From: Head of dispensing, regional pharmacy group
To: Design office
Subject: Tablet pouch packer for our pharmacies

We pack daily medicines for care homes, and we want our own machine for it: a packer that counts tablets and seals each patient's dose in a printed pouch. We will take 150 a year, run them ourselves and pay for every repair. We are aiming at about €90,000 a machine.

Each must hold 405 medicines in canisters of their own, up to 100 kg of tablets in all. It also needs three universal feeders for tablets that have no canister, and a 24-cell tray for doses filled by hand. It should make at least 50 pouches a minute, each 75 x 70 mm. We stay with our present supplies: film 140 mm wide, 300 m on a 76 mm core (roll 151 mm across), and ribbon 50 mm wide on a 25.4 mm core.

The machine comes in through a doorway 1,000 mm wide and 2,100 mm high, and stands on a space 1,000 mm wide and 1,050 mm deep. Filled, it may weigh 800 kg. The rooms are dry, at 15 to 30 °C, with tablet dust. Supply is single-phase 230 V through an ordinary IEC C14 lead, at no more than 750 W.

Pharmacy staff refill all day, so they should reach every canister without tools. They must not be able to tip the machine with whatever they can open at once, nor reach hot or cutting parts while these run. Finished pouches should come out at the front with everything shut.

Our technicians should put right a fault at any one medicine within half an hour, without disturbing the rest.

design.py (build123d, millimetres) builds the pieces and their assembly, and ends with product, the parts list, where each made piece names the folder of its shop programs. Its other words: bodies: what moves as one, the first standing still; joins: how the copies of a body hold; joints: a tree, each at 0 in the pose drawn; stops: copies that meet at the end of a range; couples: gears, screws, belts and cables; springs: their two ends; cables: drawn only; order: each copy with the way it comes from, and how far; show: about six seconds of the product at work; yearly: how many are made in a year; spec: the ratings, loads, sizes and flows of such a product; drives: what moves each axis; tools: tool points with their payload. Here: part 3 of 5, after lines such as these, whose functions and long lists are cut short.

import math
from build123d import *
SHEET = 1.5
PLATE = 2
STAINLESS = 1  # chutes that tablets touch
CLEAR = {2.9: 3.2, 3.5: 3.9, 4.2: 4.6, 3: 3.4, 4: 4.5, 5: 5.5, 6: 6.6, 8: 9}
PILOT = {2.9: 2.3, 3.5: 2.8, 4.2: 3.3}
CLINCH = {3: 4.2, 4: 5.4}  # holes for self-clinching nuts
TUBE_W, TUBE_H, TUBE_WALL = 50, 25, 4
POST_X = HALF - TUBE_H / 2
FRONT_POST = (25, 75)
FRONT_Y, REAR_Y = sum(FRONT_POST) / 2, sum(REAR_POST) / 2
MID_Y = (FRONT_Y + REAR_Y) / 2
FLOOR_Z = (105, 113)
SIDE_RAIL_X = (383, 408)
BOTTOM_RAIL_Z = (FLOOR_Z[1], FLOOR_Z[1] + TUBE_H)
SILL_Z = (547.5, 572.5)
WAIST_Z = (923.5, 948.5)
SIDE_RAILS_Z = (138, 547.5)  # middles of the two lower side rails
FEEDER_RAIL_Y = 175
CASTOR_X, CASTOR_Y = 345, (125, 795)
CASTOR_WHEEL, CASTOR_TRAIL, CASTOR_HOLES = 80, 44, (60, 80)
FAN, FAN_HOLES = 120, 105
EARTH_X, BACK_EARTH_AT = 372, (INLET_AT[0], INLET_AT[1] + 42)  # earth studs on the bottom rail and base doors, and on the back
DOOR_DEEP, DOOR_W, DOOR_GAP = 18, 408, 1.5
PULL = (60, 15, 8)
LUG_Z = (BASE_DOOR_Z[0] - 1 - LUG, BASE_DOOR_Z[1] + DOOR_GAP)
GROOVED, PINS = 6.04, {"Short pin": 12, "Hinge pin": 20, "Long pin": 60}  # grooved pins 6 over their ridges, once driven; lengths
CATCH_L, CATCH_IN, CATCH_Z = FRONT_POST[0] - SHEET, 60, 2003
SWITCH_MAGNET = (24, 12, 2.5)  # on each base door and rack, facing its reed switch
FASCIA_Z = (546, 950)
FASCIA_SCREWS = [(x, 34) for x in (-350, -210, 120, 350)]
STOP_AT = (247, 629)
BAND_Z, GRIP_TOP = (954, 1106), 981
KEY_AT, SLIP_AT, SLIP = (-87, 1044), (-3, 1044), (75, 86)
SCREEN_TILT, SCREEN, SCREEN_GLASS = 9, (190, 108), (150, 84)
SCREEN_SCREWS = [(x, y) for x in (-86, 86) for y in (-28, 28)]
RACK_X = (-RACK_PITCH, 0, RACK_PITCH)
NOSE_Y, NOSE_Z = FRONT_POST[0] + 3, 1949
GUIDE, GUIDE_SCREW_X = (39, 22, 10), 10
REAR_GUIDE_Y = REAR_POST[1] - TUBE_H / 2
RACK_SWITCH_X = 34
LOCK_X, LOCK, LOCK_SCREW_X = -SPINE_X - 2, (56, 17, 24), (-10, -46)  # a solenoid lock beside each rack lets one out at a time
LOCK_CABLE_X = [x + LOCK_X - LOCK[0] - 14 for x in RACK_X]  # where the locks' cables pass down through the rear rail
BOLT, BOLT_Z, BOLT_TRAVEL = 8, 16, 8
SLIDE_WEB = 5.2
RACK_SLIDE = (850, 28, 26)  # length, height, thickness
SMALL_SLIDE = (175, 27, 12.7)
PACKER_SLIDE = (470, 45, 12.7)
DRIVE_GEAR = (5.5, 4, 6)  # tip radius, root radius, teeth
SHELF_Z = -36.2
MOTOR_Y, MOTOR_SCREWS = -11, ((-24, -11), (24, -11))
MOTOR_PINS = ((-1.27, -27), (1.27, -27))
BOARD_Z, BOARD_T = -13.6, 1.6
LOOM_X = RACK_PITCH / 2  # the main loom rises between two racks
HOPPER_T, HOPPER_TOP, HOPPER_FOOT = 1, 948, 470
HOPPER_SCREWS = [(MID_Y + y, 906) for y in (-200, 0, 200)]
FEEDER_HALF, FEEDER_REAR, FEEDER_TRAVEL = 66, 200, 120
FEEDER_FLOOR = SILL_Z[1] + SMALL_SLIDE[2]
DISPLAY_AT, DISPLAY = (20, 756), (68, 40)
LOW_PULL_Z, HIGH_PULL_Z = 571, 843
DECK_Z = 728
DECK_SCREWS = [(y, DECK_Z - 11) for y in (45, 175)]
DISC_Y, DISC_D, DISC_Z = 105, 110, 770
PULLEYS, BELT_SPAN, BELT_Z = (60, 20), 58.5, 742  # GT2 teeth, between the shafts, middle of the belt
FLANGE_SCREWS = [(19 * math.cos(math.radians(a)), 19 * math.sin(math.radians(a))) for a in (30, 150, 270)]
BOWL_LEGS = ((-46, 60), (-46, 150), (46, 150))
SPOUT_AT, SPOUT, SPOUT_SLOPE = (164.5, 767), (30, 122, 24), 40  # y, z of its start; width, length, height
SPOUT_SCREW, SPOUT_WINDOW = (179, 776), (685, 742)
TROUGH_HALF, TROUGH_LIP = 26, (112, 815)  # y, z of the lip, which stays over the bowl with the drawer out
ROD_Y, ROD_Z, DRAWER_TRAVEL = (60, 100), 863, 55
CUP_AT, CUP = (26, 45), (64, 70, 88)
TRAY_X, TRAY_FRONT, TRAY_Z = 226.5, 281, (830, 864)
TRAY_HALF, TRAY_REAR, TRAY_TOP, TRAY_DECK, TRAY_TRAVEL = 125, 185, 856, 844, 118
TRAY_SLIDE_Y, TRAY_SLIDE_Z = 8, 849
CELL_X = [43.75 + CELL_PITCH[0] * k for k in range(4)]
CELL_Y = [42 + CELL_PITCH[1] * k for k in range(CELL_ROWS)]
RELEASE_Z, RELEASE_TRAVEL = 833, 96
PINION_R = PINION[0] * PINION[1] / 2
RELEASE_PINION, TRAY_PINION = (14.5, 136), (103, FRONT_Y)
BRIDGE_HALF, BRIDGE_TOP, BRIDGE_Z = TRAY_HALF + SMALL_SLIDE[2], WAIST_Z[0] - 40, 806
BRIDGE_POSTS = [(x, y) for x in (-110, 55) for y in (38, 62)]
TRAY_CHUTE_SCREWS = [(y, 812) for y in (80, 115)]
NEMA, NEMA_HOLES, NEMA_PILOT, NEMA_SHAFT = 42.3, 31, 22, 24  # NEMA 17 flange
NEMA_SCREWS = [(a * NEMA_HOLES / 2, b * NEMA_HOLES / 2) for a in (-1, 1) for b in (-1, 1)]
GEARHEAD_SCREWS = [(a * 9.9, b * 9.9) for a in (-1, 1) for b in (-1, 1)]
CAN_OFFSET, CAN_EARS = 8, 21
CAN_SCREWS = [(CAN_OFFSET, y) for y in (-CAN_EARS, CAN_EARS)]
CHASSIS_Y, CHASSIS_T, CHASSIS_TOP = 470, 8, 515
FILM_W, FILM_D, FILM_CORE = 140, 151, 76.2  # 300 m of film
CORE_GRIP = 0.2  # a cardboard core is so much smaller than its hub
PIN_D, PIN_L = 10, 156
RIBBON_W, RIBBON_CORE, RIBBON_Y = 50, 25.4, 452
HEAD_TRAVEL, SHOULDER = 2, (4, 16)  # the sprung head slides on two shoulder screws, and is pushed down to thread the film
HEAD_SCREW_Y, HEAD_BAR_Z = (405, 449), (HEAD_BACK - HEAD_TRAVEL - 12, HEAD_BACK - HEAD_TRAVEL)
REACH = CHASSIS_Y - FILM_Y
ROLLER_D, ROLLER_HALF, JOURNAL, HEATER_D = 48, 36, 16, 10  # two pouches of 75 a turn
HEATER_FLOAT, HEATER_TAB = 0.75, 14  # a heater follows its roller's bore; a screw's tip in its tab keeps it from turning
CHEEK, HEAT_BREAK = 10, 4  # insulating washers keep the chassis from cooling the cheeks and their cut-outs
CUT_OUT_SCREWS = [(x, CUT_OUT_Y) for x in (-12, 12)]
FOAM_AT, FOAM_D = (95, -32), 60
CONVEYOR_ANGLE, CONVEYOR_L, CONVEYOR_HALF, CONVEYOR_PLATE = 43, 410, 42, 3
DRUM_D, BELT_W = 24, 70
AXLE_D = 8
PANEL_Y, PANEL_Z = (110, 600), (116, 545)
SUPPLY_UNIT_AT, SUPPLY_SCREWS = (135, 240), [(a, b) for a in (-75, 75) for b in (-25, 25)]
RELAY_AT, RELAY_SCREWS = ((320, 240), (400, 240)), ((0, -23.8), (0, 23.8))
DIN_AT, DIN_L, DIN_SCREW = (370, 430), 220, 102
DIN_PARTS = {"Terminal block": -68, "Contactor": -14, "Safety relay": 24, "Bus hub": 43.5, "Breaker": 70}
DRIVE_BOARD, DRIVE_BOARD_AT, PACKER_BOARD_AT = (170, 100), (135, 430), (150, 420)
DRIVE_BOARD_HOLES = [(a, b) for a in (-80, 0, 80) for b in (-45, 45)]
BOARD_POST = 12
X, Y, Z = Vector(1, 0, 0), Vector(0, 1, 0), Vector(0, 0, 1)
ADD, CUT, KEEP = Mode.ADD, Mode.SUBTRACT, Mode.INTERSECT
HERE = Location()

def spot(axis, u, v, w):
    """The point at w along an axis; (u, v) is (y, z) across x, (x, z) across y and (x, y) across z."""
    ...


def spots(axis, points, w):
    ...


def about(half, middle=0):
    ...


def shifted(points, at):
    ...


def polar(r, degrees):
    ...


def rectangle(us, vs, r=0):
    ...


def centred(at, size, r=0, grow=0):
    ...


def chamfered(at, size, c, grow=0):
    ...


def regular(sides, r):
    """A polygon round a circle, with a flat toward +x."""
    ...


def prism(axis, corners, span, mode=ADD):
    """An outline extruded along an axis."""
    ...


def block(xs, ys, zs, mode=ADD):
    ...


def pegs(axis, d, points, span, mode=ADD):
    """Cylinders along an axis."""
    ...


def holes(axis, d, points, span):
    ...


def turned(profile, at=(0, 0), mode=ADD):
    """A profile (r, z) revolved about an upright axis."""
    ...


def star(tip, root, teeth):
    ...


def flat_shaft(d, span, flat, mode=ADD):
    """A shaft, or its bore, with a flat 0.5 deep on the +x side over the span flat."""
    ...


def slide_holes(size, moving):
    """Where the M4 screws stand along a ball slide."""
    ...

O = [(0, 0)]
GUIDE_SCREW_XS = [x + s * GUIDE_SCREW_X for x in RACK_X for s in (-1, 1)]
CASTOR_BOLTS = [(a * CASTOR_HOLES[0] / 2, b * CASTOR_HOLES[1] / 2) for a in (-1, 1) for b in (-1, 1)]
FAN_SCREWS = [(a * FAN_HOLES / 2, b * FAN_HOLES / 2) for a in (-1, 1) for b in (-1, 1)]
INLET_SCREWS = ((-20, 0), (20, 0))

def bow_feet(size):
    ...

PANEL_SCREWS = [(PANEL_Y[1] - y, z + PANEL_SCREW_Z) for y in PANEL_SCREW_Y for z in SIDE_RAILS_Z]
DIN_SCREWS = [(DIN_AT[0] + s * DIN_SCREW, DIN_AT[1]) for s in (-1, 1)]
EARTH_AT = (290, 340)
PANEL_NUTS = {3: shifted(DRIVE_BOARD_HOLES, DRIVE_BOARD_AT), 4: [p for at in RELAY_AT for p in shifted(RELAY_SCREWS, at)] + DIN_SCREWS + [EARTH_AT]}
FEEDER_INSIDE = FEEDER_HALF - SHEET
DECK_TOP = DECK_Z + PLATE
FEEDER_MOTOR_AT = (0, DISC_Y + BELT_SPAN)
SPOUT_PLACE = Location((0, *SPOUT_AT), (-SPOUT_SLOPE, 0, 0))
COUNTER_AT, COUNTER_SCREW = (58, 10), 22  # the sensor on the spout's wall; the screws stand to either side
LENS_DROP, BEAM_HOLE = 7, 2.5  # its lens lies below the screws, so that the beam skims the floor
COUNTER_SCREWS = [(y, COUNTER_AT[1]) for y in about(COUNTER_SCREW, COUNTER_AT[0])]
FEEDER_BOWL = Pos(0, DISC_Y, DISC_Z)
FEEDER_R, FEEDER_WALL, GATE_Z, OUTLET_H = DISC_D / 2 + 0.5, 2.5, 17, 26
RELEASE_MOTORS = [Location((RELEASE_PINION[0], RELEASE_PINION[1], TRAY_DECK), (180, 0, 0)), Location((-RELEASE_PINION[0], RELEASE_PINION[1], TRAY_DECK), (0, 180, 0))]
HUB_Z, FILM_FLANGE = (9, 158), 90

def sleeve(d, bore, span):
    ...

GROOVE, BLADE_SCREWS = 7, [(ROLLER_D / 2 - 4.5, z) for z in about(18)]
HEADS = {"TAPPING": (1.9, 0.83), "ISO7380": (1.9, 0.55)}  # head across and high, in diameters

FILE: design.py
def screw(standard, d, length):
    r = d / 2
    with BuildPart() as part:
        if standard == "ISO4026":
            turned([(0, 0), (r, 0), (r, 0.12 * d - length), (0.76 * r, -length), (0, -length)])
            top = 0
        elif standard == "ISO4762":
            head, top = {5: 4.25, 8: 6.5}[d], d
            turned([(0, top), (0.9 * head, top), (head, 0.9 * top), (head, 0), (r, 0), (r, 0.12 * d - length), (0.76 * r, -length), (0, -length)])
        else:
            head, top = HEADS[standard][0] * r - 0.01, HEADS[standard][1] * d
            tip = [(r, 0.8 * d - length), (0.2 * r, -length)] if standard == "TAPPING" else [(r, 0.12 * d - length), (0.76 * r, -length)]
            crown = [(0.55 * head, top), (head, 0.35 * top)]
            if length > 10 * d:
                tip, crown = [(r, -length)], [(head, top)]  # the canister bases' long screws
            turned([(0, top), *crown, (head, 0), (r, 0), *tip, (0, -length)])
        if standard == "TAPPING":
            prism("z", star(0.45 * d, 0.14 * d, 4), (0.5 * top, top), CUT)
        else:
            prism("z", [polar((0.27 if standard == "ISO4026" else 0.36) * d, 60 * k) for k in range(6)], (top - 0.4 * d, top), CUT)
    return part.part


def dowel(d, length):
    with BuildPart() as pin:
        c = d / 10
        turned([(0, 0), (d / 2 - c, 0), (d / 2, c), (d / 2, length - c), (d / 2 - c, length), (0, length)])
    return pin.part


def ring(outer, inner, span):
    with BuildPart() as part:
        turned(rectangle((inner / 2, outer / 2), span))
    return part.part


def nut(d, flats, height):
    with BuildPart() as part:
        prism("z", [polar(flats / math.sqrt(3), 60 * k) for k in range(6)], (0, height))
        holes("z", d, O, (0, height))
    return part.part


def make_weld_nut():
    return nut(6, 11, 5)


def make_earth_nut():
    return nut(4, 7, 3.2)


def clinch_nut(d, outer, height):
    with BuildPart() as part:
        turned([(d / 2, -0.9), (CLINCH[d] / 2, -0.9), (CLINCH[d] / 2, 0), (outer / 2, 0), (outer / 2, height), (d / 2, height)])
    return part.part


def make_clinch_nut_m3():
    return clinch_nut(3, 6.3, 1.5)


def make_clinch_nut_m4():
    return clinch_nut(4, 7.9, 2)


def make_bearing_inner():
    return ring(12.5, 8, (0, 7))


def make_bearing_outer():
    return ring(22, 12.6, (0, 7))


def make_washer():
    return ring(15, 5.3, (0, 1.2))


def make_insulating_washer():
    return ring(12, 5.3, (0, HEAT_BREAK))


def make_shaft_washer():
    return ring(12, 4.3, (0, 1))


def make_thrust_washer():
    return ring(24, 12.3, (0, 2.5))


def make_bearing_spacer():
    return ring(12, 8.1, (0, 16))


def make_rod_spacer():
    return ring(8, 4.1, (TROUGH_HALF + 0.3, FEEDER_INSIDE))


def make_outer_spacer():
    return ring(21.9, 19, (0, 16))


def make_drawer_rod():
    return dowel(4.02, 2 * FEEDER_HALF)


def make_pulley_spacer():
    return ring(12, 8.1, (0, DISC_Z - DECK_Z - 8 - 18.5))


def flanged_bush(bore, outer, length, flange):
    with BuildPart() as bush:
        turned([(bore / 2 + 0.02, -flange[1]), (flange[0] / 2, -flange[1]), (flange[0] / 2, 0), (outer / 2 + 0.015, 0), (outer / 2 + 0.015, length - 0.4), (outer / 2 - 0.3, length), (bore / 2 + 0.02, length)])
    return bush.part


def make_pivot_bush():
    return flanged_bush(6.08, 8, 3, (12, 1))


def snap_bush(bore, hole, wall):
    r = hole / 2 - 0.05
    with BuildPart() as bush:
        turned([(bore / 2, -1), (r + 1.8, -1), (r + 1.8, 0), (r, 0), (r, wall + 0.05), (r + 0.4, wall + 0.05), (r - 0.3, wall + 2.5), (bore / 2, wall + 2.5)])
    return bush.part


def make_cable_bush():
    return snap_bush(6.4, 8, PLATE)


def make_loom_bush():
    return snap_bush(11, 14, TUBE_WALL)


def make_short_pin():
    return dowel(GROOVED, PINS["Short pin"])


def make_hinge_pin():
    return dowel(GROOVED, PINS["Hinge pin"])


def make_long_pin():
    return dowel(GROOVED, PINS["Long pin"])


def make_roller_bush():
    return flanged_bush(JOURNAL, JOURNAL + 4, CHEEK, (JOURNAL + 8, 1.8))


def stud(d, length, thread, tail):
    """A round body on z = 0 with a threaded tail below."""
    with BuildPart() as part:
        turned([(0, length), (d / 2 - 0.5, length), (d / 2, length - 0.5), (d / 2, 0), (thread / 2, 0), (thread / 2, -tail), (0, -tail)])
    return part.part


def make_shoulder_screw():
    r, length = SHOULDER[0] / 2, SHOULDER[1]
    with BuildPart() as part:
        turned([(0, length + 3), (3, length + 3), (3, length), (r, length), (r, 0), (1.5, 0), (1.5, -3.6), (1.1, -4), (0, -4)])
        prism("z", regular(6, 1), (length + 1.2, length + 3), CUT)
    return part.part


def make_magnetic_catch():
    return stud(14, CATCH_L, 4, 6)


def make_thumb_screw():
    return stud(16, 3.5, 4, 8)


def make_reed_switch():
    return stud(10, 20, 4, 6)


def make_switch_magnet():
    with BuildPart() as magnet:
        prism("z", centred((0, 0), SWITCH_MAGNET, 2), (0, SWITCH_MAGNET[2]))
    return magnet.part


def make_lock_case():
    length, width, height = LOCK
    with BuildPart() as case:
        block((-length, 0), about(width / 2), (0, height))
        prism("x", centred((0, BOLT_Z), (BOLT + 0.2, BOLT + 0.2)), (-14 - BOLT_TRAVEL, 0), CUT)
        holes("z", 4, [(x, 0) for x in LOCK_SCREW_X], (0, 7))
    return case.part


def make_lock_bolt():
    """Its spring holds it out; the ramp faces the rack as it comes home."""
    with BuildPart() as bolt:
        prism("z", [(-14, -BOLT / 2), (0.5, -BOLT / 2), (BOLT_TRAVEL - 0.5, BOLT / 2), (-14, BOLT / 2)], about(BOLT / 2, BOLT_Z))
    return bolt.part


def make_earth_stud():
    with BuildPart() as part:
        turned([(0, 0), (2.75, 0), (2.75, 1), (2, 1), (2, 9.6), (1.6, 10), (0, 10)])
    return part.part


def standoff(thread, flats, length):
    with BuildPart() as post:
        prism("z", [polar(flats / math.sqrt(3), 60 * k) for k in range(6)], (0, length))
        pegs("z", thread, O, (-6, 0))
        holes("z", thread, O, (length - 8, length))
    return post.part


def make_board_post():
    return standoff(3, 5.5, BOARD_POST)


def make_bridge_post():
    return standoff(4, 7, WAIST_Z[0] - BRIDGE_TOP)


def slide_rail(size, moving):
    """Along y; the fixed rail's back lies on x = 0. The middle rail and the balls stay undrawn."""
    length, height, thick = size
    with BuildPart() as rail:
        if moving:
            prism("y", rectangle((SLIDE_WEB + 0.3, thick), about(height / 2 - 4.05), 1), (0, length))
        else:
            prism("y", rectangle((0, thick - 1.5), about(height / 2), 1.5), (0, length))
            block((SLIDE_WEB, thick), (0, length), about(height / 2 - 4), CUT)
        holes("x", 4, [(y, 0) for y in slide_holes(size, moving)], (0, thick) if moving else (0, SLIDE_WEB))
    return rail.part


def make_rack_slide():
    return slide_rail(RACK_SLIDE, False)


def make_rack_runner():
    return slide_rail(RACK_SLIDE, True)


def make_small_slide():
    return slide_rail(SMALL_SLIDE, False)


def make_small_runner():
    return slide_rail(SMALL_SLIDE, True)


def make_packer_slide():
    return slide_rail(PACKER_SLIDE, False)


def make_packer_runner():
    return slide_rail(PACKER_SLIDE, True)


AXLE_Z = CASTOR_WHEEL / 2 - FLOOR_Z[0]


def make_castor_plate():
    with BuildPart() as plate:
        prism("z", centred((0, 0), (85, 100), 8), (-4, 0))
        turned([(0, -4), (32, -4), (32, -8), (28, -11), (6, -11), (6, -21), (9, -21), (9, -23), (0, -23)])
        holes("z", CLEAR[8], CASTOR_BOLTS, (-4, 0))
    return plate.part


def make_castor_fork():
    with BuildPart() as fork:
        prism("y", [(-30, -14), (34, -14), (CASTOR_TRAIL + 6, AXLE_Z + 28), (CASTOR_TRAIL + 16, AXLE_Z - 12, 9), (CASTOR_TRAIL - 18, AXLE_Z - 12, 9), (-30, -28)], about(22))
        block(about(80), about(19), (-100, -20.9), CUT)
        turned([(0, -11.05), (28, -11.05), (31, -14), (0, -14)])
        holes("z", 12.1, O, (-21, -11))
        pegs("y", 10, [(CASTOR_TRAIL, AXLE_Z)], about(22))
        for s in (-1, 1):
            prism("y", shifted([polar(8.5, 60 * k) for k in range(6)], (CASTOR_TRAIL, AXLE_Z)), sorted((s * 22, s * 27)))
    return fork.part


def make_castor_wheel():
    r = CASTOR_WHEEL / 2
    with BuildPart() as wheel:
        turned([(5.05, -18.9), (11, -18.9), (11, -11), (25, -11), (27, -16), (r, -16, 7), (r, 16, 7), (27, 16), (25, 11), (11, 11), (11, 18.9), (5.05, 18.9)])
    return wheel.part


def make_canister_motor():
    face = BOARD_Z - 1.5
    with BuildPart() as motor:
        prism("z", chamfered((0, MOTOR_Y), (42, 42), 9), (SHELF_Z, face))
        for (x, y), pin in zip(MOTOR_SCREWS, MOTOR_PINS):
            prism("z", centred((x, y), (7, 7)), (SHELF_Z, BOARD_Z))
            prism("z", centred((x + math.copysign(1.4, x), y), (6, 3.2)), (SHELF_Z, BOARD_Z), CUT)  # slotted lug
            prism("z", centred(pin, (0.64, 0.64)), (face, BOARD_Z + 3))
        holes("z", 6.1, O, (face - 6, face))
        block(about(4.6), about(4.6), (face - 8, face - 5.9), CUT)
    return motor.part


def make_drive_gear():
    with BuildPart() as output:
        pegs("z", 6, O, (BOARD_Z - 7.45, -1.5))
        prism("z", regular(8, 4), (BOARD_Z - 9.45, BOARD_Z - 7.45))
        prism("z", star(*DRIVE_GEAR), (-1.5, 5.5))
    return output.part


def make_identity_label():
    with BuildPart() as label:
        block(about(17), (-0.3, 0), about(4.5))
    return label.part


def make_edge_trim():
    with BuildPart() as trim:
        prism("z", [(-2.4, -2, 1.5), (2.4, -2, 1.5), (2.4, 8), (1, 8), (1, 0), (-1, 0), (-1, 8), (-2.4, 8)], (BAND_Z[1], NOSE_Z - 2))
    return trim.part


def stepper_body(length, top=0):
    c = 4.5
    h = NEMA / 2
    prism("z", [(s * a, t * b) for s, t, pair in ((1, 1, 0), (-1, 1, 1), (-1, -1, 0), (1, -1, 1)) for a, b in ((h, h - c), (h - c, h))[::1 - 2 * pair]], (top - length, top))
    block(about(8), (-h - 5, -h), (top - length + 1, top - length + 9))  # socket


def make_stepper():
    with BuildPart() as motor:
        stepper_body(34)
        pegs("z", NEMA_PILOT - 0.05, O, (0, 2))
        holes("z", 5.1, O, (-20, 2))
        holes("z", 3, NEMA_SCREWS, (-4.5, 0))
    return motor.part


def make_stepper_shaft():
    with BuildPart() as shaft:
        flat_shaft(5, (-19.95, NEMA_SHAFT), (NEMA_SHAFT - 20, NEMA_SHAFT))
    return shaft.part


def make_geared_stepper():
    with BuildPart() as motor:
        stepper_body(40, -28)
        pegs("z", 36, O, (-28, 0))
        pegs("z", NEMA_PILOT, O, (0, 2))
        holes("z", 8.1, O, (-15, 2))
        holes("z", 3, GEARHEAD_SCREWS, (-8, 0))
    return motor.part


def make_geared_shaft():
    with BuildPart() as shaft:
        flat_shaft(8, (-14.95, 28), (10, 28))
    return shaft.part


def make_can_motor():
    with BuildPart() as motor:
        pegs("z", 35, [(CAN_OFFSET, 0)], (-19.5, 0))
        prism("z", centred((CAN_OFFSET, 0), (7, 2 * CAN_EARS + 7), 3.5), (-1, 0))
        pegs("z", 9, O, (0, 1.5))
        holes("z", 5.1, O, (-8, 1.5))
        holes("z", 3.2, CAN_SCREWS, (-1, 0))
    return motor.part


def make_can_shaft():
    with BuildPart() as shaft:
        flat_shaft(5, (-7.95, 13), (2, 13))
    return shaft.part


def pitch_radius(count):
    return count / math.pi  # GT2


def pulley(count, bore, hub, hub_up):
    """The hub stands on z = 0, or hangs above the teeth."""
    r, low = pitch_radius(count) - 0.25, 0 if hub_up else BELT_Z - DECK_Z - 4.5
    with BuildPart() as wheel:
        turned([(bore / 2, 0), (hub / 2, 0), (hub / 2, low), (r + 2, low), (r + 2, low + 1), (r, low + 1), (r, low + 8), (r + 2, low + 8), (r + 2, low + 9), (bore / 2, low + 9)] if low else
               [(bore / 2, 0), (r + 2, 0), (r + 2, 1), (r, 1), (r, 8), (r + 2, 8), (r + 2, 9), (hub / 2, 9), (hub / 2, 16), (bore / 2, 16)])
        if not hub_up:
            turned([(6, 0), (hub / 2, 0), (hub / 2, 2.5), (6, 2.5)], mode=CUT)  # bears on the inner ring only
        holes("x", 3, [(0, 12.5 if hub_up else 6.5)], (0, hub / 2))
    return wheel.part


def make_disc_pulley():
    return pulley(PULLEYS[0], 8, 22, False)


def make_motor_pulley():
    return pulley(PULLEYS[1], 5, 14, True)


def belt(radii, span, thick, width):
    """Round two wheels on the x axis."""
    with BuildPart() as loop:
        with BuildSketch():
            for grow, mode in ((thick, ADD), (0, CUT)):
                a, b = radii[0] + grow, radii[1] + grow
                turn = math.degrees(math.acos((a - b) / span))
                p, q = polar(a, turn), shifted([polar(b, turn)], (span, 0))[0]
                with BuildLine():
                    ThreePointArc(p, (-a, 0), (p[0], -p[1]))
                    Line((p[0], -p[1]), (q[0], -q[1]))
                    ThreePointArc((q[0], -q[1]), (span + b, 0), q)
                    Line(q, p)
                make_face(mode=mode)
        extrude(amount=width / 2, both=True)
    return loop.part


def make_feeder_belt():
    return belt([pitch_radius(n) - 0.24 for n in PULLEYS], BELT_SPAN, 0.7, 6)


def make_conveyor_belt():
    return belt((DRUM_D / 2 + 0.01,) * 2, CONVEYOR_L, 1, BELT_W)


def make_foam_roller():
    with BuildPart() as roller:
        turned([(AXLE_D / 2 + 0.1, -41.7), (8, -41.7), (8, -38), (FOAM_D / 2, -38, 2), (FOAM_D / 2, 38, 2), (8, 38), (8, 41.7), (AXLE_D / 2 + 0.1, 41.7)])
    return roller.part


def make_platen():
    return sleeve(20, PIN_D + 0.2, (0.2, PIN_L - 0.2))


def make_film_roll():
    return ring(FILM_D, FILM_CORE - CORE_GRIP, about(FILM_W / 2, REACH))


def make_full_ribbon():
    return ring(60, RIBBON_CORE - CORE_GRIP, (CHASSIS_Y - RIBBON_Y, CHASSIS_Y - RIBBON_Y + RIBBON_W))


def make_used_ribbon():
    return ring(36, RIBBON_CORE - CORE_GRIP, (CHASSIS_Y - RIBBON_Y, CHASSIS_Y - RIBBON_Y + RIBBON_W))


def make_print_head():
    with BuildPart() as head:
        prism("y", [(-13, -5), (13, -5), (13, -2), (2, 0), (-2, 0), (-13, -1)], (HEAD_SCREW_Y[0] - 8, HEAD_SCREW_Y[1] + 8))
        holes("z", 3, [(0, y) for y in HEAD_SCREW_Y], (-5, -0.4))
    return head.part


def make_heater():
    tab = (CHEEK + 1, CHEEK + 2)
    with BuildPart() as heater:
        pegs("z", HEATER_D, O, (0, 100))
        prism("z", rectangle(about(8), (-8, HEATER_TAB + 6), 6), tab)
        holes("z", 3 + 2 * HEATER_FLOAT, [(0, HEATER_TAB)], tab)
    return heater.part


def make_perforating_blade():
    half, tip = ROLLER_HALF - 5.5, ROLLER_D / 2 + 0.6
    with BuildPart() as blade:
        prism("z", [(-1, ROLLER_D / 2 - GROOVE), (1, ROLLER_D / 2 - GROOVE), (1, tip - 2.2), (0, tip), (-1, tip - 2.2)], about(half))
        for k in range(-5, 6):
            block(about(1), (tip - 1, tip), about(0.5, 5 * k), CUT)
    return blade.part


def make_spring_plunger():
    with BuildPart() as plunger:
        turned([(0, 0), (3, 0), (3, -15), (1.4, -15), (1.4, -18), (0, -18)])
    return plunger.part


def make_cut_out():
    with BuildPart() as thermostat:
        prism("z", centred((0, 0), (30, 7), 3.5), (0, 1))
        pegs("z", 16, O, (0, 11))
        holes("z", 3.2, [(x, 0) for x, _ in CUT_OUT_SCREWS], (0, 1))
    return thermostat.part


def make_light_sensor():
    with BuildPart() as sensor:
        prism("x", centred((0, 0), (2 * COUNTER_SCREW + 9, 11), 2), (0, 2))
        block((0, 11), about(12), (-LENS_DROP - 3, 5.5))
        holes("x", 3.2, [(y, 0) for y in about(COUNTER_SCREW)], (0, 2))
    return sensor.part


def snap_in(size, proud, deep, panel):
    """A bezel in front of a panel at y = 0, and a case with two barbs behind it."""
    prism("y", centred((0, 0), size, 3), (-proud, 0))
    prism("y", centred((0, 0), size, 0, -3), (0, deep))
    for s in (-1, 1):
        x = s * (size[0] / 2 - 3)
        prism("z", [(x, panel + 0.05), (x + s * 0.8, panel + 0.05), (x, panel + 5)], about(size[1] / 4))


def make_feeder_display():
    with BuildPart() as display:
        snap_in(DISPLAY, 2, 14, PLATE)
        prism("y", centred((-8, 0), (38, 24), 1), (-2, -1.5), CUT)
        pegs("y", 7, [(22, -8), (22, 8)], (-3, -2))
    return display.part


def make_slip_printer():
    with BuildPart() as printer:
        snap_in(SLIP, 4, 55, SHEET)
        block(about(25), (-4, 6), (SLIP[1] / 2 - 11, SLIP[1] / 2 - 7), CUT)  # the slip comes out here
        block(about(SLIP[0] / 2), (-4, -3.3), (SLIP[1] / 2 - 19, SLIP[1] / 2 - 18), CUT)
    return printer.part


def make_panel_computer():
    with BuildPart() as computer:
        prism("z", centred((0, 0), SCREEN, 4), (0, 7))
        prism("z", centred((0, 0), (160, 80)), (-36, 0))
        prism("z", centred((0, 0), SCREEN_GLASS, 1), (5.5, 7), CUT)
        holes("z", 3, SCREEN_SCREWS, (0, 5))
    return computer.part


def make_touch_glass():
    with BuildPart() as glass:
        prism("z", centred((0, 0), SCREEN_GLASS, 1), (5.5, 6.5))
    return glass.part


def make_stop_body():
    with BuildPart() as body:
        turned([(0, 5), (9.2, 5), (9.2, 11), (13.6, 11), (14.75, 9.8), (14.75, 0), (11, 0), (11, -13), (0, -13)])
        block(about(7.5), about(7.5), (-47, -13))
    return body.part


def make_stop_head():
    with BuildPart() as head:
        turned([(0, 10), (9.1, 10), (9.1, 18), (20, 18, 1.5), (20, 34, 9), (0, 34)])
    return head.part


def make_stop_plate():
    return ring(85, 22.3, (0, 1))


def make_panel_nut():
    return ring(29, 22, (-6, 0))


def make_key_switch():
    with BuildPart() as switch:
        turned([(0, 7), (12.5, 7), (14, 5), (14, 0), (11, 0), (11, -13), (0, -13)])
        block(about(7.5), about(7.5), (-42, -13))
        block(about(1), about(4), (7, 14))
        pegs("x", 19, [(0, 21)], about(1.2))
    return switch.part


def make_push_button():
    with BuildPart() as button:
        turned([(0, 3), (5, 3), (5, 1.5), (7, 1.5), (7, 0), (6, 0), (6, -16), (4.5, -16), (4.5, -24), (0, -24)])
    return button.part


def make_lamp():
    with BuildPart() as lamp:
        turned([(0, 1.5), (2, 1.5), (3.2, 0), (2.45, 0), (2.45, -DOOR_DEEP), (0, -DOOR_DEEP)])
    return lamp.part


def make_power_supply():
    with BuildPart() as supply:
        prism("z", centred((0, 0), (215, 115)), (0, 30))
        block((92, 108), about(50), (14, 30), CUT)  # terminals
        holes("z", 60, [(-45, 0)], (29, 30))
        holes("z", 4, SUPPLY_SCREWS, (0, 5))
    return supply.part


def make_heater_relay():
    with BuildPart() as relay:
        prism("z", centred((0, 0), (45, 58), 2), (0, 23))
        for _, y in RELAY_SCREWS:
            prism("z", centred((0, 1.2 * y), (11, 20), 2), (3, 23), CUT)
        holes("z", CLEAR[4], RELAY_SCREWS, (0, 3))
    return relay.part


def make_din_rail():  # EN 60715, 35 x 7.5
    half = [(12.5, 1), (12.5, 7.5), (17.5, 7.5), (17.5, 6.5), (13.5, 6.5), (13.5, 0)]
    with BuildPart() as rail:
        prism("x", half + [(-y, z) for y, z in half[::-1]], about(DIN_L / 2))
        holes("z", CLEAR[4], [(x, 0) for x in about(DIN_SCREW)], (0, 1))
    return rail.part


def din_case(width, height, depth):
    with BuildPart() as case:
        block(about(width / 2), about(height / 2), (3, 0.7 * depth))
        block(about(width / 2), about(22.5), (3, depth))
        prism("x", [(-17.2, 3), (17.2, 3), (17, 6.45), (17.55, 6.45), (17.55, 7.5), (-17.55, 7.5), (-17.55, 6.45), (-17, 6.45)], about(width / 2), CUT)
    return case.part


def make_terminal_block():
    return din_case(52, 58, 46)


def make_contactor():
    return din_case(45, 68, 74)


def make_safety_relay():
    return din_case(22.5, 99, 100)


def make_bus_hub():
    return din_case(12.5, 90, 70)


def make_breaker():
    return din_case(36, 85, 72)


def make_mains_inlet():  # IEC 60320 C14
    with BuildPart() as inlet:
        prism("y", centred((0, 0), (50, 56), 6), (0, 2))
        prism("y", centred((0, 0), (27.4, 47.4), 2), (-55, 0))
        prism("y", centred((0, -11), (24, 16), 2), (-14, 2), CUT)
        block(about(9), (2, 5), (6, 19))
        holes("y", 3.2, INLET_SCREWS, (0, 2))
    return inlet.part


def make_fan():
    with BuildPart() as fan:
        prism("y", centred((0, 0), (FAN, FAN), 6), (-25, 0))
        holes("y", FAN - 4, O, (-25, 0))
        pegs("y", 42, O, (-24, 0))
        for k in range(7):
            prism("y", [polar(18, 51.4 * k), polar(56, 51.4 * k + 12), polar(56, 51.4 * k + 44), polar(18, 51.4 * k + 36)], (-15, -13))
        block(about(FAN / 2 - 1), (-3, 0), about(2.5))
        holes("y", PILOT[4.2], FAN_SCREWS, (-25, 0))
    return fan.part


# Pieces

GREY, DARK = "#c4c6c6 paint", "#2a3442 paint"

PIECES = {name: {"folder": name.lower().replace(" ", "_").replace("-", "_"), "material": material, "finish": finish} for material, finish, names in (
    ("structural steel S355", GREY, "Front post, Rear post, Bottom rail, Rear rail, Sill rail, Feeder rail, Waist rail, Rear waist rail, Top rail, Rear top rail, Side rail, "
                                    "Side waist rail, Side top rail"),
    ("mild steel S235", GREY, "Floor, Pivot lug, Band post, Hinge block, Pivot plate"),
    ("steel DC01", GREY, "Side panel, Roof, Lower back, Upper back, Fascia, Front door, Side door, Right base door, Left base door, Plain front, Printer front, Screen front, "
                         "Feeder front, Feeder side, Feeder floor, Packer cover"),
    ("steel DC01", DARK, "Valance, Hanger"),
    ("steel DC01", "zinc steel", "Electrical plate, Grip bracket, Feeder deck, Tray bridge, Packer rail, Packer pan, Conveyor stand"),
    ("galvanised steel DX51D", "zinc steel", "Side shelf, Front shelf"),
    ("aluminium 5052-H32", "aluminium", "Conveyor side"),
    ("aluminium 6063-T6", "aluminium", "Shaft divider, Front divider, Nose spacer"),
    ("aluminium 6061-T6", GREY, "Grip rail"),
    ("aluminium 6061-T6", "aluminium", "Bow handle, Pull, Door knob, Bearing housing, Chassis, Spindle knob, Head bar, Sealer cheek, Heater holder, Motor plate, Cutter plate, "
                                       "Knife hub, Drive drum, Take-up spool"),
    ("stainless steel 304", "stainless steel", "Hopper left, Hopper right, Hopper front, Hopper rear, Disc shaft, Release sheet, Spindle, Roller pin, Plough, "
                                               "Sealer guard, Conveyor axle, Brake spring, Dancer spring, Head spring, Tray chute, Feeder spout, Drawer trough, Spine wall, Front duct, Front wall"),
    ("stainless steel 304", GREY, "Drawer front"),
    ("stainless steel 420", "stainless steel", "Fixed knife, Moving knife"),
    ("steel C45", "nickel", "Seal roller"),
    ("steel C45", "blackened steel", "Seal gear, Seal pinion"),
    ("acrylic", "clear", "Front pane, Feeder window"),
    ("acrylic", "clear grey", "Side pane"),
    ("acrylic", "white plastic", "Exit bezel"),
    ("acrylic", "#3a78d2 plastic", "Light bar"),
    ("rubber EPDM", "black rubber", "Exit curtain"),
    ("acetal (POM)", "white plastic", "Guide block, Feeder disc, Film hub, Brake washer, Guide roller, Supply spool, Idler drum, Canister rotor"),
    ("PC", "#14285a plastic", "Canister body, Low collar, High collar"),
    ("PP", "#dfe4ea plastic", "Canister lid"),
    ("PP", "#80868c plastic", "Return cup"),
    ("PA6", "white plastic", "Separator"),
    ("ABS", "white plastic", "Feeder bowl"),
    ("ABS", "#b4c2d2 plastic", "Canister base"),
    ("PA12", "#c4c6c6 plastic", "Tray, Screen hood"),
    ("PA12", "white plastic", "Rack pinion, Dancer slider, Dancer guide, Final hopper, Shutter, Turn guide"),
    ("FR4", "green plastic", "Base board, Drive board"),
) for name in names.split(", ")}


def thread(male, d, start, end, pitch=None):
    return {"male": male, "d": d, "pitch": pitch or {3: 0.5, 4: 0.7, 6: 1, 8: 1.25}[d], "from": list(start), "to": list(end)}


def tapped(d, axis, points, span):
    return [thread(False, d, spot(axis, *p, span[0]), spot(axis, *p, span[1])) for p in points]


def tail(d, length, pitch=None, top=0):
    return [thread(True, d, (0, 0, top), (0, 0, top - length), pitch)]


def bought(names, what, material, finish, *grams, threads=(), **more):
    for k, name in enumerate(names.split(", ")):
        PIECES[name] = {"bought": what, "material": material, "finish": finish, "grams": grams[k], **({"threads": list(threads)} if threads and not k else {}), **more}


def bought_slide(names, size, kg, *grams):
    bought(names, f"telescopic ball slide {size[0]} x {size[1]}, {kg} kg a pair, with end stops and hold-in detent", "steel", "zinc steel", *grams)
    for name, moving in zip(names.split(", "), (False, True)):
        PIECES[name]["threads"] = tapped(4, "x", [(y, 0) for y in slide_holes(size, moving)], (size[2], SLIDE_WEB + 0.3) if moving else (0, SLIDE_WEB))


PIECES["Spindle"]["threads"] = tail(8, 14, top=HUB_Z[1] + 28)
PIECES["Spindle knob"]["threads"] = tapped(8, "z", O, (0, 16))
PIECES |= {"Earth nut": {"bought": "ISO4032 M4"}, "Clinch nut M3": {"bought": "CLINCH M3"}, "Clinch nut M4": {"bought": "CLINCH M4"}}
PIECES["Bearing inner"] = PIECES["Bearing outer"] = {"bought": "BEARING 608"}
bought_slide("Rack slide, Rack runner", RACK_SLIDE, 200, 1600, 1800)
bought_slide("Small slide, Small runner", SMALL_SLIDE, 20, 70, 50)
bought_slide("Packer slide, Packer runner", PACKER_SLIDE, 45, 300, 220)
bought("Castor plate, Castor fork, Castor wheel", "swivel castor 80 with brake, 350 kg, holes 80 x 60", "steel", "zinc steel", 300, 380, 260)  # the pedal stays undrawn
PIECES["Castor wheel"].update(material="PA6", finish="black plastic")
bought("Canister motor, Drive gear", "flat gear motor 24 V 2 W, 100:1, with drive gear", "steel", "zinc steel", 70, 3)
bought("Stepper, Stepper shaft", "stepper motor NEMA 17, 24 V 1.2 A, 0.26 N m", "steel", "blackened steel", 210, 8, threads=tapped(3, "z", NEMA_SCREWS, (0, -4.5)))
bought("Geared stepper, Geared shaft", "stepper motor NEMA 17, 24 V 1.5 A, with planetary gearbox 5:1 and absolute encoder", "steel", "blackened steel", 480, 18, threads=tapped(3, "z", GEARHEAD_SCREWS, (0, -8)))
bought("Can motor, Can shaft", "geared can-stack stepper motor 35 mm, 24 V 0.2 A, bipolar", "steel", "zinc steel", 75, 3)
bought("Disc pulley", "timing pulley GT2 60 teeth, bore 8", "aluminium", "aluminium", 35, threads=tapped(3, "x", [(0, 6.5)], (11, 4)))
bought("Motor pulley", "timing pulley GT2 20 teeth, bore 5", "aluminium", "aluminium", 6, threads=tapped(3, "x", [(0, 12.5)], (7, 2.5)))
bought("Feeder belt", "timing belt GT2 200 x 6", "rubber", "black rubber", 2)
bought("Conveyor belt", "endless elastic flat belt 860 x 70, food grade", "TPU", "#2f6fc0 rubber", 70)  # stretched 4% as it lies
bought("Foam roller", "foam roller 60 x 76 on a plain hub", "foam", "grey rubber", 30)
bought("Platen", "platen roller 20 x 156, silicone on a plain hub", "silicone", "black rubber", 50)
bought("Film roll", "pouch film 140 x 300 m on a 76 core", "card", "white plastic", 2100)
bought("Full ribbon", "thermal transfer ribbon 50 x 300 m on a 25.4 core", "card", "black plastic", 120)
bought("Used ribbon", "take-up core 25.4 with used ribbon", "card", "black plastic", 25)
bought("Print head", "thermal print head 2 inch, 24 V 30 W", "aluminium", "aluminium", 25, threads=tapped(3, "z", [(0, y) for y in HEAD_SCREW_Y], (-5, -0.4)))
bought("Shoulder screw", "precision shoulder screw 4 x 16, thread M3 x 4", "stainless steel", "stainless steel", 2.6, threads=tail(3, 4))
bought("Heater", "cartridge heater 10 x 100, 230 V 150 W, with locating tab, earth lead and 1 MOhm thermistor", "stainless steel", "stainless steel", 40)
bought("Cut-out", "thermal cut-out 95 C, 250 V 10 A", "steel", "zinc steel", 6)  # on the cheeks, which stay far cooler than the rollers
bought("Perforating blade", "perforating rule 2 mm, hardened", "tool steel", "steel", 4)
bought("Spring plunger", "spring plunger M6, 40 N", "steel", "blackened steel", 3, threads=tail(6, 15))
bought("Roller bush", "flanged plain bearing 16 x 20 x 10, 250 C", "PPS-GF40", "black plastic", 3)
bought("Pivot bush", "flanged plain bearing 6 x 8 x 3", "acetal (POM)", "grey plastic", 0.2)
bought("Cable bush", "cable grommet 8 x 6.4", "TPE", "black rubber", 0.2)
bought("Loom bush", "cable grommet 14 x 11", "TPE", "black rubber", 0.6)
for name, length in PINS.items():
    bought(name, f"grooved pin 6 x {length}, ISO 8740", "steel", "steel", round(0.22 * length, 1))
bought("Washer", "large washer ISO 7093 M5", "steel", "zinc steel", 1.5)
bought("Insulating washer", "ground glass-epoxy washer 5.3 x 12 x 4, 180 C", "glass epoxy G11", "green plastic", 0.7)
bought("Shaft washer", "large washer ISO 7093 M4", "steel", "zinc steel", 0.8)
bought("Thrust washer", "plain washer 12 x 24 x 2.5", "steel", "zinc steel", 6)
bought("Bearing spacer", "spacer sleeve 12 x 8.1 x 16", "aluminium", "aluminium", 3)
bought("Rod spacer", "spacer sleeve 8 x 4.1 x 38", "PA6", "white plastic", 1.6)
bought("Outer spacer", "spacer sleeve 21.9 x 19 x 16", "aluminium", "aluminium", 4)
bought("Drawer rod", "ground shaft 4 m6 x 132", "stainless steel", "stainless steel", 13)
bought("Pulley spacer", "spacer sleeve 12 x 8.1 x 15.5", "aluminium", "aluminium", 3)
bought("Magnetic catch", "pot magnet catch 14 with M4 stud", "steel", "zinc steel", 22, threads=tail(4, 6))
bought("Thumb screw", "flat knurled thumb screw M4 x 8", "steel", "zinc steel", 6, threads=tail(4, 8))
bought("Reed switch", "coded safety reed switch 24 V with M4 stud, range 8 mm", "PA6", "black plastic", 4, threads=tail(4, 6))
bought("Switch magnet", "coded magnet 24 x 12 x 2.5, cased", "ABS", "black plastic", 3)
bought("Lock case, Lock bolt", "solenoid latch, 24 V 4.8 W, stroke 8, locked without current", "steel", "zinc steel", 130, 10, threads=tapped(4, "z", [(x, 0) for x in LOCK_SCREW_X], (0, 7)))
bought("Weld nut", "hexagon weld nut M6, DIN 929", "steel", "steel", 3, threads=tapped(6, "z", O, (0, 5)))
bought("Earth stud", "weld stud M4 x 10, ISO 13918 PT", "steel", "copper", 1, threads=tail(4, 9, top=10))
bought("Board post", "hexagon standoff M3 x 12, male and female", "brass", "nickel", 2, threads=tail(3, 6) + tapped(3, "z", O, (BOARD_POST, BOARD_POST - 8)))
bought("Bridge post", "hexagon standoff M4 x 40, male and female", "brass", "nickel", 13, threads=tail(4, 6) + tapped(4, "z", O, (WAIST_Z[0] - BRIDGE_TOP, WAIST_Z[0] - BRIDGE_TOP - 8)))
bought("Identity label", "adhesive identity tag 34 x 9", "PET", "white plastic", 0.1)
bought("Edge trim", "push-on edge clip profile for 2 mm sheet", "PVC", "#c4c6c6 plastic", 35)
bought("Light sensor", "reflex light sensor 24 V 0.5 W", "ABS", "black plastic", 10)
bought("Feeder display", "panel counter display 24 V 1 W, snap-in", "ABS", "#23262a plastic", 30)
bought("Slip printer", "panel thermal printer 58 mm, 24 V 15 W, snap-in", "ABS", "#e4e0cc plastic", 180)
bought("Panel computer, Touch glass", "panel computer with 7 inch touchscreen, 24 V 12 W", "aluminium", "#5c6268 plastic", 650, 40, threads=tapped(3, "z", SCREEN_SCREWS, (0, 5)))
PIECES["Touch glass"].update(material="glass", finish="#27364c plastic")
bought("Stop body, Stop head", "emergency stop button 22, two break contacts, 24 V 2 A", "PA6", "black plastic", 35, 15, threads=tail(22, 13, 1))
PIECES["Stop head"]["finish"] = "#c8141e plastic"
bought("Stop plate", "emergency stop legend plate 85", "PVC", "#f0c814 plastic", 7)
bought("Panel nut", "ring nut M22 x 1", "PA6", "black plastic", 2, threads=[thread(False, 22, (0, 0, 0), (0, 0, -6), 1)])
bought("Key switch", "key switch 22, 24 V 2 A", "zinc", "chrome", 60, threads=tail(22, 13, 1))
bought("Push button", "push button switch M12, 24 V 0.5 A", "stainless steel", "#3c4046 plastic", 8, threads=tail(12, 16, 1))
bought("Lamp", "indicator lamp 5, 24 V 0.2 W", "PC", "#30383c plastic", 1)
bought("Power supply", "enclosed power supply 100-240 V to 24 V, 350 W, with fan", "aluminium", "aluminium", 760, threads=tapped(4, "z", SUPPLY_SCREWS, (0, 5)))
bought("Heater relay", "solid-state relay 230 V 10 A", "PA6", "black plastic", 90)
bought("Din rail", "DIN rail 35 x 7.5", "steel", "zinc steel", 70)
bought("Terminal block", "DIN rail terminal block, 10 ways, six with fuses, 250 V 20 A", "PA6", "grey plastic", 90)
bought("Contactor", "contactor, 24 V coil, 4 poles 20 A", "PA6", "grey plastic", 330)
bought("Safety relay", "safety relay 24 V, two channels", "PA6", "#f0c814 plastic", 190)
bought("Bus hub", "RS-485 hub, five ports, 24 V 2 W", "PA6", "grey plastic", 80)
bought("Breaker", "circuit breaker 230 V 6 A, two poles", "PA6", "white plastic", 220)
bought("Mains inlet", "IEC C14 inlet with switch, fuse and filter, 250 V 6 A", "PA6", "black plastic", 90)
bought("Fan", "fan 120 x 25, 24 V 3 W", "PBT-GF30", "black plastic", 150)


# Assembly

PLACES, BODIES = {}, {"frame": []}
JOINS, JOINTS, COUPLES, DRIVES, SPRINGS, STOPS, CABLES = [], [], [], [], [], [], []
AXES = {"x": X, "y": Y, "z": Z}
FLIP_X, FLIP_Y = Rot(180, 0, 0), Rot(0, 180, 0)


def facing(point, way, x_dir=None):
    return Location(Plane(Vector(point), x_dir=x_dir, z_dir=way))


def turn(place, way):
    return (place * Pos(way)).position - place.position


def numbers(vector):
    return [round(c, 4) for c in vector]


def fastener(standard, d, length):
    kind = {"TAPPING": "Tapping screw ", "ISO7380": "Screw M", "ISO4762": "Bolt M", "ISO4026": "Set screw M"}[standard]
    PIECES.setdefault(f"{kind}{d}x{length}", {"bought": f"{standard} {'M' * kind.endswith('M')}{d}x{length}"})
    return f"{kind}{d}x{length}"


class Group:
    """Pieces that go together in order. Places and ways are in the group's frame; a way points to where a piece comes from."""

    def __init__(self, name, frame=HERE, body="frame"):
        self.name, self.frame, self.body, self.steps = name, frame, body, []

    def aside(self, name, place=HERE, body=None):
        return Group(f"{self.name} {name}", self.frame * place, body or self.body)

    def point(self, point, place=HERE):
        return numbers((self.frame * place * Pos(*point)).position)

    def way(self, way, place=HERE):
        return numbers(Vector(self.point(way, place)) - Vector(self.point((0, 0, 0), place)))

    def place(self, piece, place=HERE, body=None, **joins):
        PLACES.setdefault(piece, []).append(self.frame * place)
        copy = f"{piece}-{len(PLACES[piece])}"
        BODIES.setdefault(body or self.body, []).append(copy)
        JOINS.extend([copy, other, kind] for kind, others in joins.items() for other in ([others] if isinstance(others, str) else others))
        return copy

    def step(self, copies, way=None):
        if isinstance(way, str):
            how = {"in_place": way}
        elif isinstance(way, list):
            how = {"path": [self.way(move) for move in way]}
        else:
            how = {"from": self.way(way.normalized()), "travel": round(way.length)} if way else {}
        self.steps.append({"put": copies, **how})
        return copies

    def put(self, piece, place=HERE, way=None, body=None, **joins):
        return self.step([self.place(piece, place, body, **joins)], way)[0]

    def unit(self, fixed, moving, place, way, body, twist=HERE, **joins):
        """The two parts of a bought unit; twist: the fixed part's against the moving one's."""
        return self.step([self.place(fixed, place * twist, **joins), self.place(moving, place, body)], way)

    def fit(self, group, way):
        self.steps.append({"group": group.name, "steps": group.steps})
        self.step([f"@{group.name}"], way)

    def screws(self, size, axis, points, w, side, place=HERE, body=None, standard=None, travel=None, then=None):
        """Screws whose heads bear at w and stand toward one side along the axis. Those in pieces that turn get thread lock."""
        name, way = fastener(standard or ("ISO7380" if isinstance(size[0], int) else "TAPPING"), *size), AXES[axis] * side
        copies = [self.place(name, place * facing(p, way), body) for p in spots(axis, points, w)]
        out = turn(place, way * (travel or size[1] + 3))
        return self.step(copies, [out, turn(place, then)] if then else out)

    def set_screw(self, size, z, tip, place=HERE, body=None):
        self.screws(size, "x", [(0, z)], tip + size[1], 1, place, body, "ISO4026", size[1] + 6)

    def clinch(self, d, sheet, points, z):
        """Self-clinching nuts under a sheet whose underside lies at z."""
        self.step([self.place(f"Clinch nut M{d}", Pos(*p, z) * FLIP_X, press=sheet) for p in points], -Z * 5)

    def earth(self, sheet, point, way):
        """A welded stud; its nut holds the wire's ring."""
        self.put("Earth stud", facing(point, way), way * 5, weld=sheet)
        self.put("Earth nut", facing(point, way) * Pos(0, 0, 1), way * 12)

    def joint(self, name, kind, place=HERE, axis=Z, on=None, **more):
        JOINTS.append({"name": name, "type": kind, "on": on or self.body, "moves": name, "at": self.point((0, 0, 0), place), "axis": self.way(axis, place), **more})
        return name

    def cable(self, d, *corners, finish="black rubber"):
        """Straight runs between corners, with round bends. A name among the corners: those after it are tied to that body."""
        body, points, through = self.body, [], []
        for corner in corners:
            if isinstance(corner, str):
                body = corner
            else:
                points.append((body, Vector(corner)))
        for k, ((first, a), (second, b)) in enumerate(zip(points, points[1:])):
            way, bend = (b - a).normalized(), min(4 * d, 0.49 * (b - a).length)
            through += [[first, self.point(a + way * (bend if k else 0)), self.way(way)], [second, self.point(b - way * (bend if k + 2 < len(points) else 0)), self.way(way)]]
        CABLES.append({"d": d, "finish": finish, "through": through})


def drive(joint, motor, rated, peak, speed):
    DRIVES.append({"joint": joint, "by": motor, "rated": rated, "peak": peak, "speed": speed})


def sideways(s):
    """A right-hand rail's place on side s."""
    return HERE if s > 0 else Location((0, 2 * MID_Y, 0), (0, 0, 180))


def weld_frame(g):
    floor = g.put("Floor")
    front, rear = (g.put(rail, way=Z * 40, weld=floor) for rail in ("Bottom rail", "Rear rail"))
    posts = {s: (g.put("Front post", Pos(s * POST_X, 0, 0), X * s * 40, weld=front), g.put("Rear post", Pos(s * POST_X, 0, 0), X * s * 40, weld=rear)) for s in (-1, 1)}
    rails, upper, waist, lugs = {}, [], {}, {}
    for k, way, names in ((0, -Y, ("Sill rail", "Waist rail", "Top rail")), (1, Y, ("Rear waist rail", "Rear top rail"))):
        rails |= {name: g.put(name, way=way * 60, weld=[posts[s][k] for s in (-1, 1)]) for name in names}
    for s in (-1, 1):
        g.put("Side rail", sideways(s) * Pos(0, 0, SIDE_RAILS_Z[0]), X * s * 40, weld=[*posts[s], floor])
        upper.append(g.put("Side rail", sideways(s) * Pos(0, 0, SIDE_RAILS_Z[1]), X * s * 40, weld=posts[s]))
        waist[s] = g.put("Side waist rail", sideways(s), X * s * 40, weld=posts[s])
        g.put("Side top rail", sideways(s), Z * 40, weld=[rails["Top rail"], rails["Rear top rail"]])
        lugs[s] = [g.put("Pivot lug", Pos(s * POST_X, 0, z), -Y * 30, weld=posts[s][0]) for z in LUG_Z]
        g.earth(front, (s * EARTH_X, FRONT_Y, BOTTOM_RAIL_Z[1]), Z)
    g.put("Feeder rail", way=Z * 40, weld=upper)
    for z, way in ((FASCIA_Z[1] - TUBE_W, Z), (FASCIA_Z[1], -Z)):
        for x in (LOOM_X, *LOCK_CABLE_X):
            g.put("Loom bush", facing((x, REAR_GUIDE_Y, z), way), -way * 10, snap=rails["Rear waist rail"])
    return waist, lugs


def fit_castors(g):
    for k, (s, y) in enumerate((s, y) for s in (-1, 1) for y in CASTOR_Y):
        place, axle = Location((s * CASTOR_X, y, FLOOR_Z[0]), (0, 0, 90 - 90 * s)), Location((CASTOR_TRAIL, 0, AXLE_Z), (90, 0, 0))
        fork = g.joint(f"castor {k + 1}", "hinge", place)
        wheel = g.joint(f"wheel {k + 1}", "hinge", place * axle, on=fork)
        g.step([g.place("Castor plate", place), g.place("Castor fork", place, fork), g.place("Castor wheel", place * axle, wheel)], -Z * 30)
        g.screws((8, 12), "z", CASTOR_BOLTS, -4, -1, place, standard="ISO4762")


def fit_board(g, place):
    g.step([g.place("Board post", place * Pos(*p)) for p in DRIVE_BOARD_HOLES], turn(place, Z * 20))
    g.put("Drive board", place * Pos(0, 0, BOARD_POST), turn(place, Z * 20))
    g.screws((3, 6), "z", DRIVE_BOARD_HOLES, BOARD_POST + BOARD_T, 1, place)


ELECTRICS = facing((SIDE_RAIL_X[0] - PLATE, PANEL_Y[1], 0), -X, -Y)


def fit_electrics(g):
    e = g.aside("electrics", ELECTRICS)
    plate = e.put("Electrical plate")
    for d, points in PANEL_NUTS.items():
        e.clinch(d, plate, points, -PLATE)
    e.put("Power supply", Pos(*SUPPLY_UNIT_AT), Z * 40)
    e.screws((4, 6), "z", shifted(SUPPLY_SCREWS, SUPPLY_UNIT_AT), -PLATE, -1)
    for at in RELAY_AT:
        e.put("Heater relay", Pos(*at), Z * 40)
        e.screws((4, 8), "z", shifted(RELAY_SCREWS, at), 3, 1, travel=30)
    rail = e.put("Din rail", Pos(*DIN_AT), Z * 20)
    e.screws((4, 6), "z", DIN_SCREWS, 1, 1)
    for name, x in DIN_PARTS.items():
        e.put(name, Pos(DIN_AT[0] + x, DIN_AT[1]), Z * 20, snap=rail)
    e.screws((4, 6), "z", [EARTH_AT], 0, 1)
    fit_board(e, Pos(*DRIVE_BOARD_AT))
    g.fit(e, [-X * 150, Y * 100, Z * 30, Y * 700])
    g.screws((4, 6), "z", PANEL_SCREWS, 0, 1, ELECTRICS, travel=120)


def fit_hopper(g):
    h = g.aside("hopper")
    left = h.put("Hopper left")
    ends = [h.put(name, way=way * 40, weld=left) for name, way in (("Hopper front", -Y), ("Hopper rear", Y))]
    h.put("Hopper right", way=X * 40, weld=ends)
    g.fit(h, [Z * 500, -Y * 900])
    for s in (-1, 1):
        g.screws((4, 6), "x", HOPPER_SCREWS, s * (SIDE_RAIL_X[0] - HOPPER_T), -s)


def press_bearing(g, place, way, seat, body):
    g.unit("Bearing outer", "Bearing inner", place, way, body, press=seat)  # the seat is N7, drawn at its nominal size


def fit_pull(g, z):
    g.put("Pull", Location((0, 0, z), (0, 90, 0)), -Y * 20)
    g.screws((3, 5), "y", [(x, z) for x in bow_feet(PULL)], PLATE, 1)


def feeder_deck(f, n):
    d, hub, motor_at = f.aside("deck"), Pos(0, DISC_Y, DECK_Z), Pos(*FEEDER_MOTOR_AT, DECK_Z)
    disc, rotor = f.joint(f"disc {n}", "hinge", hub), f.joint(f"disc motor {n}", "hinge", motor_at)
    seat = d.put("Bearing housing", hub)
    press_bearing(d, hub * Pos(0, 0, -30), Z * 35, seat, disc)
    d.put("Outer spacer", hub * Pos(0, 0, -23), Z * 30)
    d.put("Bearing spacer", hub * Pos(0, 0, -23), Z * 30, disc)
    press_bearing(d, hub * Pos(0, 0, -7), Z * 15, seat, disc)
    d.clinch(4, d.put("Feeder deck", way=Z * 40), BOWL_LEGS, DECK_Z)
    d.screws((3, 8), "z", FLANGE_SCREWS, PLATE, 1, hub)
    motor = d.unit("Stepper", "Stepper shaft", motor_at, -Z * 40, rotor, Rot(0, 0, 90))
    d.screws((3, 6), "z", NEMA_SCREWS, PLATE, 1, motor_at)
    small = d.put("Motor pulley", pulley_at := Pos(*FEEDER_MOTOR_AT, BELT_Z - 4.5), Z * 30, rotor)
    d.set_screw((3, 5), 12.5, 2, pulley_at, rotor)
    s = d.aside("shaft", hub, disc)
    s.put("Disc shaft")
    s.put("Pulley spacer", Pos(0, 0, 18.5), -Z * 70)
    large = s.put("Disc pulley", way=-Z * 55)
    s.set_screw((3, 6), 6.5, 3.5)
    d.fit(s, Z * 45)
    d.put("Shaft washer", hub * Pos(0, 0, -31), -Z * 10, disc)
    d.screws((4, 8), "z", O, -31, -1, hub, disc)
    loop = d.put("Feeder belt", Location((0, DISC_Y, BELT_Z), (0, 0, 90)), "wound")
    d.put("Feeder disc", Pos(0, DISC_Y, DISC_Z), Z * 20, disc)
    d.screws((3, 16), "z", [(x, DISC_Y) for x in about(8)], DISC_Z + 8, 1, body=disc)
    d.step([d.place("Bridge post", Pos(*p, DECK_TOP)) for p in BOWL_LEGS], Z * 15)
    d.put("Feeder bowl", FEEDER_BOWL, Z * 90)
    d.screws((4, 8), "z", BOWL_LEGS, DISC_Z + FEEDER_WALL, 1, travel=55)
    wall = SPOUT[0] / 2 + STAINLESS
    d.put("Feeder spout", SPOUT_PLACE, Y * 30)
    for side in (-1, 1):
        d.screws((2.9, 6.5), "x", [SPOUT_SCREW], side * wall, side)
    d.put("Light sensor", SPOUT_PLACE * Pos(wall, *COUNTER_AT), X * 20)
    d.screws((2.9, 6.5), "x", COUNTER_SCREWS, wall + 2, 1, SPOUT_PLACE)
    COUPLES.append({"follows": rotor, "drive": disc, "between": [small, large], "belt": loop})
    drive(disc, motor, 0.5, 0.75, 180)
    return d


def fit_feeder(g, n, x):
    name = g.joint(f"feeder {n}", "slide", Pos(x, FRONT_Y, FEEDER_FLOOR), -Y, range=[0, FEEDER_TRAVEL])
    f = Group(name, Pos(x, 0, 0), name)
    floor = f.put("Feeder floor")
    sides = [f.put("Feeder side", Pos(s * (FEEDER_HALF - SHEET / 2), 0, 0), X * s * 20, weld=floor) for s in (-1, 1)]
    front = f.put("Feeder front", way=-Y * 20, weld=sides)
    lying = Location((0, FRONT_POST[0], SILL_Z[1]), (0, -90, 0))
    f.step([f.place("Small slide", lying, "frame"), f.place("Small runner", lying)], -Z * 20)
    f.screws((4, 8), "z", [(0, FRONT_POST[0] + y) for y in slide_holes(SMALL_SLIDE, True)], FEEDER_FLOOR + SHEET, 1)
    f.put("Feeder window", way=Y * 30, glue=front)
    f.put("Feeder display", Pos(DISPLAY_AT[0], 0, DISPLAY_AT[1]), -Y * 25, snap=front)
    fit_pull(f, LOW_PULL_Z)
    f.put("Return cup", Pos(*CUP_AT, FEEDER_FLOOR + SHEET), [Z * 20, X * 100], rests=floor)
    f.fit(feeder_deck(f, n), Y * 190)
    for s in (-1, 1):
        f.screws((3.5, 9.5), "x", DECK_SCREWS, s * FEEDER_HALF, s)
    d = f.aside("drawer", body=f.joint(f"drawer {n}", "slide", Pos(0, ROD_Y[0], ROD_Z), -Y, range=[0, DRAWER_TRAVEL]))
    trough = d.put("Drawer trough")
    d.put("Drawer front", way=-Y * 20, weld=trough)
    fit_pull(d, HIGH_PULL_Z)
    f.fit(d, Z * 60)
    for y, stop in zip(ROD_Y, (0, DRAWER_TRAVEL)):
        f.step([f.place("Rod spacer", facing((0, y, ROD_Z), X * s)) for s in (-1, 1)], Z * 20)
        STOPS.append({"joint": d.body, "at": stop, "between": [trough, f.put("Drawer rod", facing((-FEEDER_HALF, y, ROD_Z), X), X * 140, press=sides)]})
    g.fit(f, -Y * 280)
    g.screws((4, 8), "z", [(x, FRONT_Y), (x, FEEDER_RAIL_Y)], SILL_Z[1] - TUBE_WALL, -1, travel=35)


def rack_drive(g, joint, toothed, motor, place, z, sense, body):
    """A pinion on a motor's shaft that moves a toothed piece."""
    pinion = g.put("Rack pinion", place * Pos(0, 0, z), -Z * 20, body, glue=motor[1])
    COUPLES.append({"follows": body, "drive": joint, "ratio": round(sense * math.degrees(1 / PINION_R), 4), "between": [pinion, toothed]})


def fit_tray(g):
    b = g.aside("tray bridge", Pos(TRAY_X, 0, 0))
    t = b.aside("tray", body=b.joint("tray", "slide", Pos(0, FRONT_Y, TRAY_SLIDE_Z), -Y, range=[0, TRAY_TRAVEL]))
    tray = t.put("Tray")
    for s, side, place in zip((1, -1), ("right", "left"), RELEASE_MOTORS):
        flip = HERE if s > 0 else FLIP_Y
        release = t.joint(f"{side} release", "slide", Pos(s * CELL_X[1], CELL_Y[1], RELEASE_Z), Y, range=[0, RELEASE_TRAVEL])
        rotor = t.joint(f"{side} release motor", "hinge", place, -Z)
        sheet = t.put("Release sheet", Pos(0, 0, RELEASE_Z + SHEET / 2) * flip, Y * 170, release)
        motor = t.unit("Can motor", "Can shaft", place, Z * 25, rotor)
        t.screws((2.9, 9.5), "z", CAN_SCREWS, -1, -1, place, travel=25)
        rack_drive(t, release, sheet, motor, place, 5, s, rotor)
        drive(release, motor, 8, 12, 20)
        upright = Pos(-s * BRIDGE_HALF, TRAY_SLIDE_Y, TRAY_SLIDE_Z) * flip
        t.step([t.place("Small slide", upright, "frame"), t.place("Small runner", upright)], -X * s * 20)
        t.screws((4, 10), "x", [(TRAY_SLIDE_Y + y, TRAY_SLIDE_Z) for y in slide_holes(SMALL_SLIDE, True)], -s * (TRAY_HALF - 4), s)
    b.clinch(4, b.put("Tray bridge"), BRIDGE_POSTS, BRIDGE_TOP - PLATE)
    b.step([b.place("Bridge post", Pos(*p, BRIDGE_TOP)) for p in BRIDGE_POSTS], Z * 15)
    place = Pos(*TRAY_PINION, BRIDGE_TOP) * FLIP_X
    rotor = b.joint("tray motor", "hinge", place, -Z)
    motor = b.unit("Stepper", "Stepper shaft", place, Z * 35, rotor)
    b.screws((3, 6), "z", NEMA_SCREWS, PLATE, 1, place)
    rack_drive(b, "tray", tray, motor, place, 19, -1, rotor)
    drive("tray", motor, 15, 21, 100)
    b.fit(t, -Z * 70)
    b.put("Tray chute", way=-Z * 40)
    for s in (-1, 1):
        b.screws((4, 6), "x", [(TRAY_SLIDE_Y + y, TRAY_SLIDE_Z) for y in slide_holes(SMALL_SLIDE, False)], s * (BRIDGE_HALF + PLATE), s)
        b.screws((3.5, 9.5), "x", TRAY_CHUTE_SCREWS, s * (BRIDGE_HALF + PLATE), s)
    g.fit(b, -Y * 270)
    g.screws((4, 8), "z", shifted(BRIDGE_POSTS, (TRAY_X, 0)), WAIST_Z[0] + TUBE_WALL, 1, travel=35)


def fit_fascia(g):
    f, button = g.aside("fascia"), facing((STOP_AT[0], 0, STOP_AT[1]), -Y, X)
    f.put("Fascia")
    f.put("Stop plate", button, -Y * 10)
    f.unit("Stop body", "Stop head", button * Pos(0, 0, 1), -Y * 60, f.joint("stop button", "slide", button, -Z, range=[0, 5]))
    f.put("Panel nut", button * Pos(0, 0, -SHEET), Y * 55)
    g.fit(f, -Y * 90)
    g.screws((4, 6), "z", FASCIA_SCREWS, FASCIA_Z[0], -1)
    for y in (FRONT_Y, REAR_GUIDE_Y):
        g.step([g.place("Guide block", Pos(x, y, FASCIA_Z[1])) for x in RACK_X], Z * 20)
        g.screws((4, 16), "z", [(x, y) for x in GUIDE_SCREW_XS], FASCIA_Z[1] + GUIDE[2], 1)
    g.step([g.place("Reed switch", Pos(x + RACK_SWITCH_X, REAR_GUIDE_Y, FASCIA_Z[1])) for x in RACK_X], Z * 15)


def standing(at):
    """The frame of what stands on the chassis at (x, z)."""
    return Location((at[0], CHASSIS_Y, at[1]), (90, 0, 0))
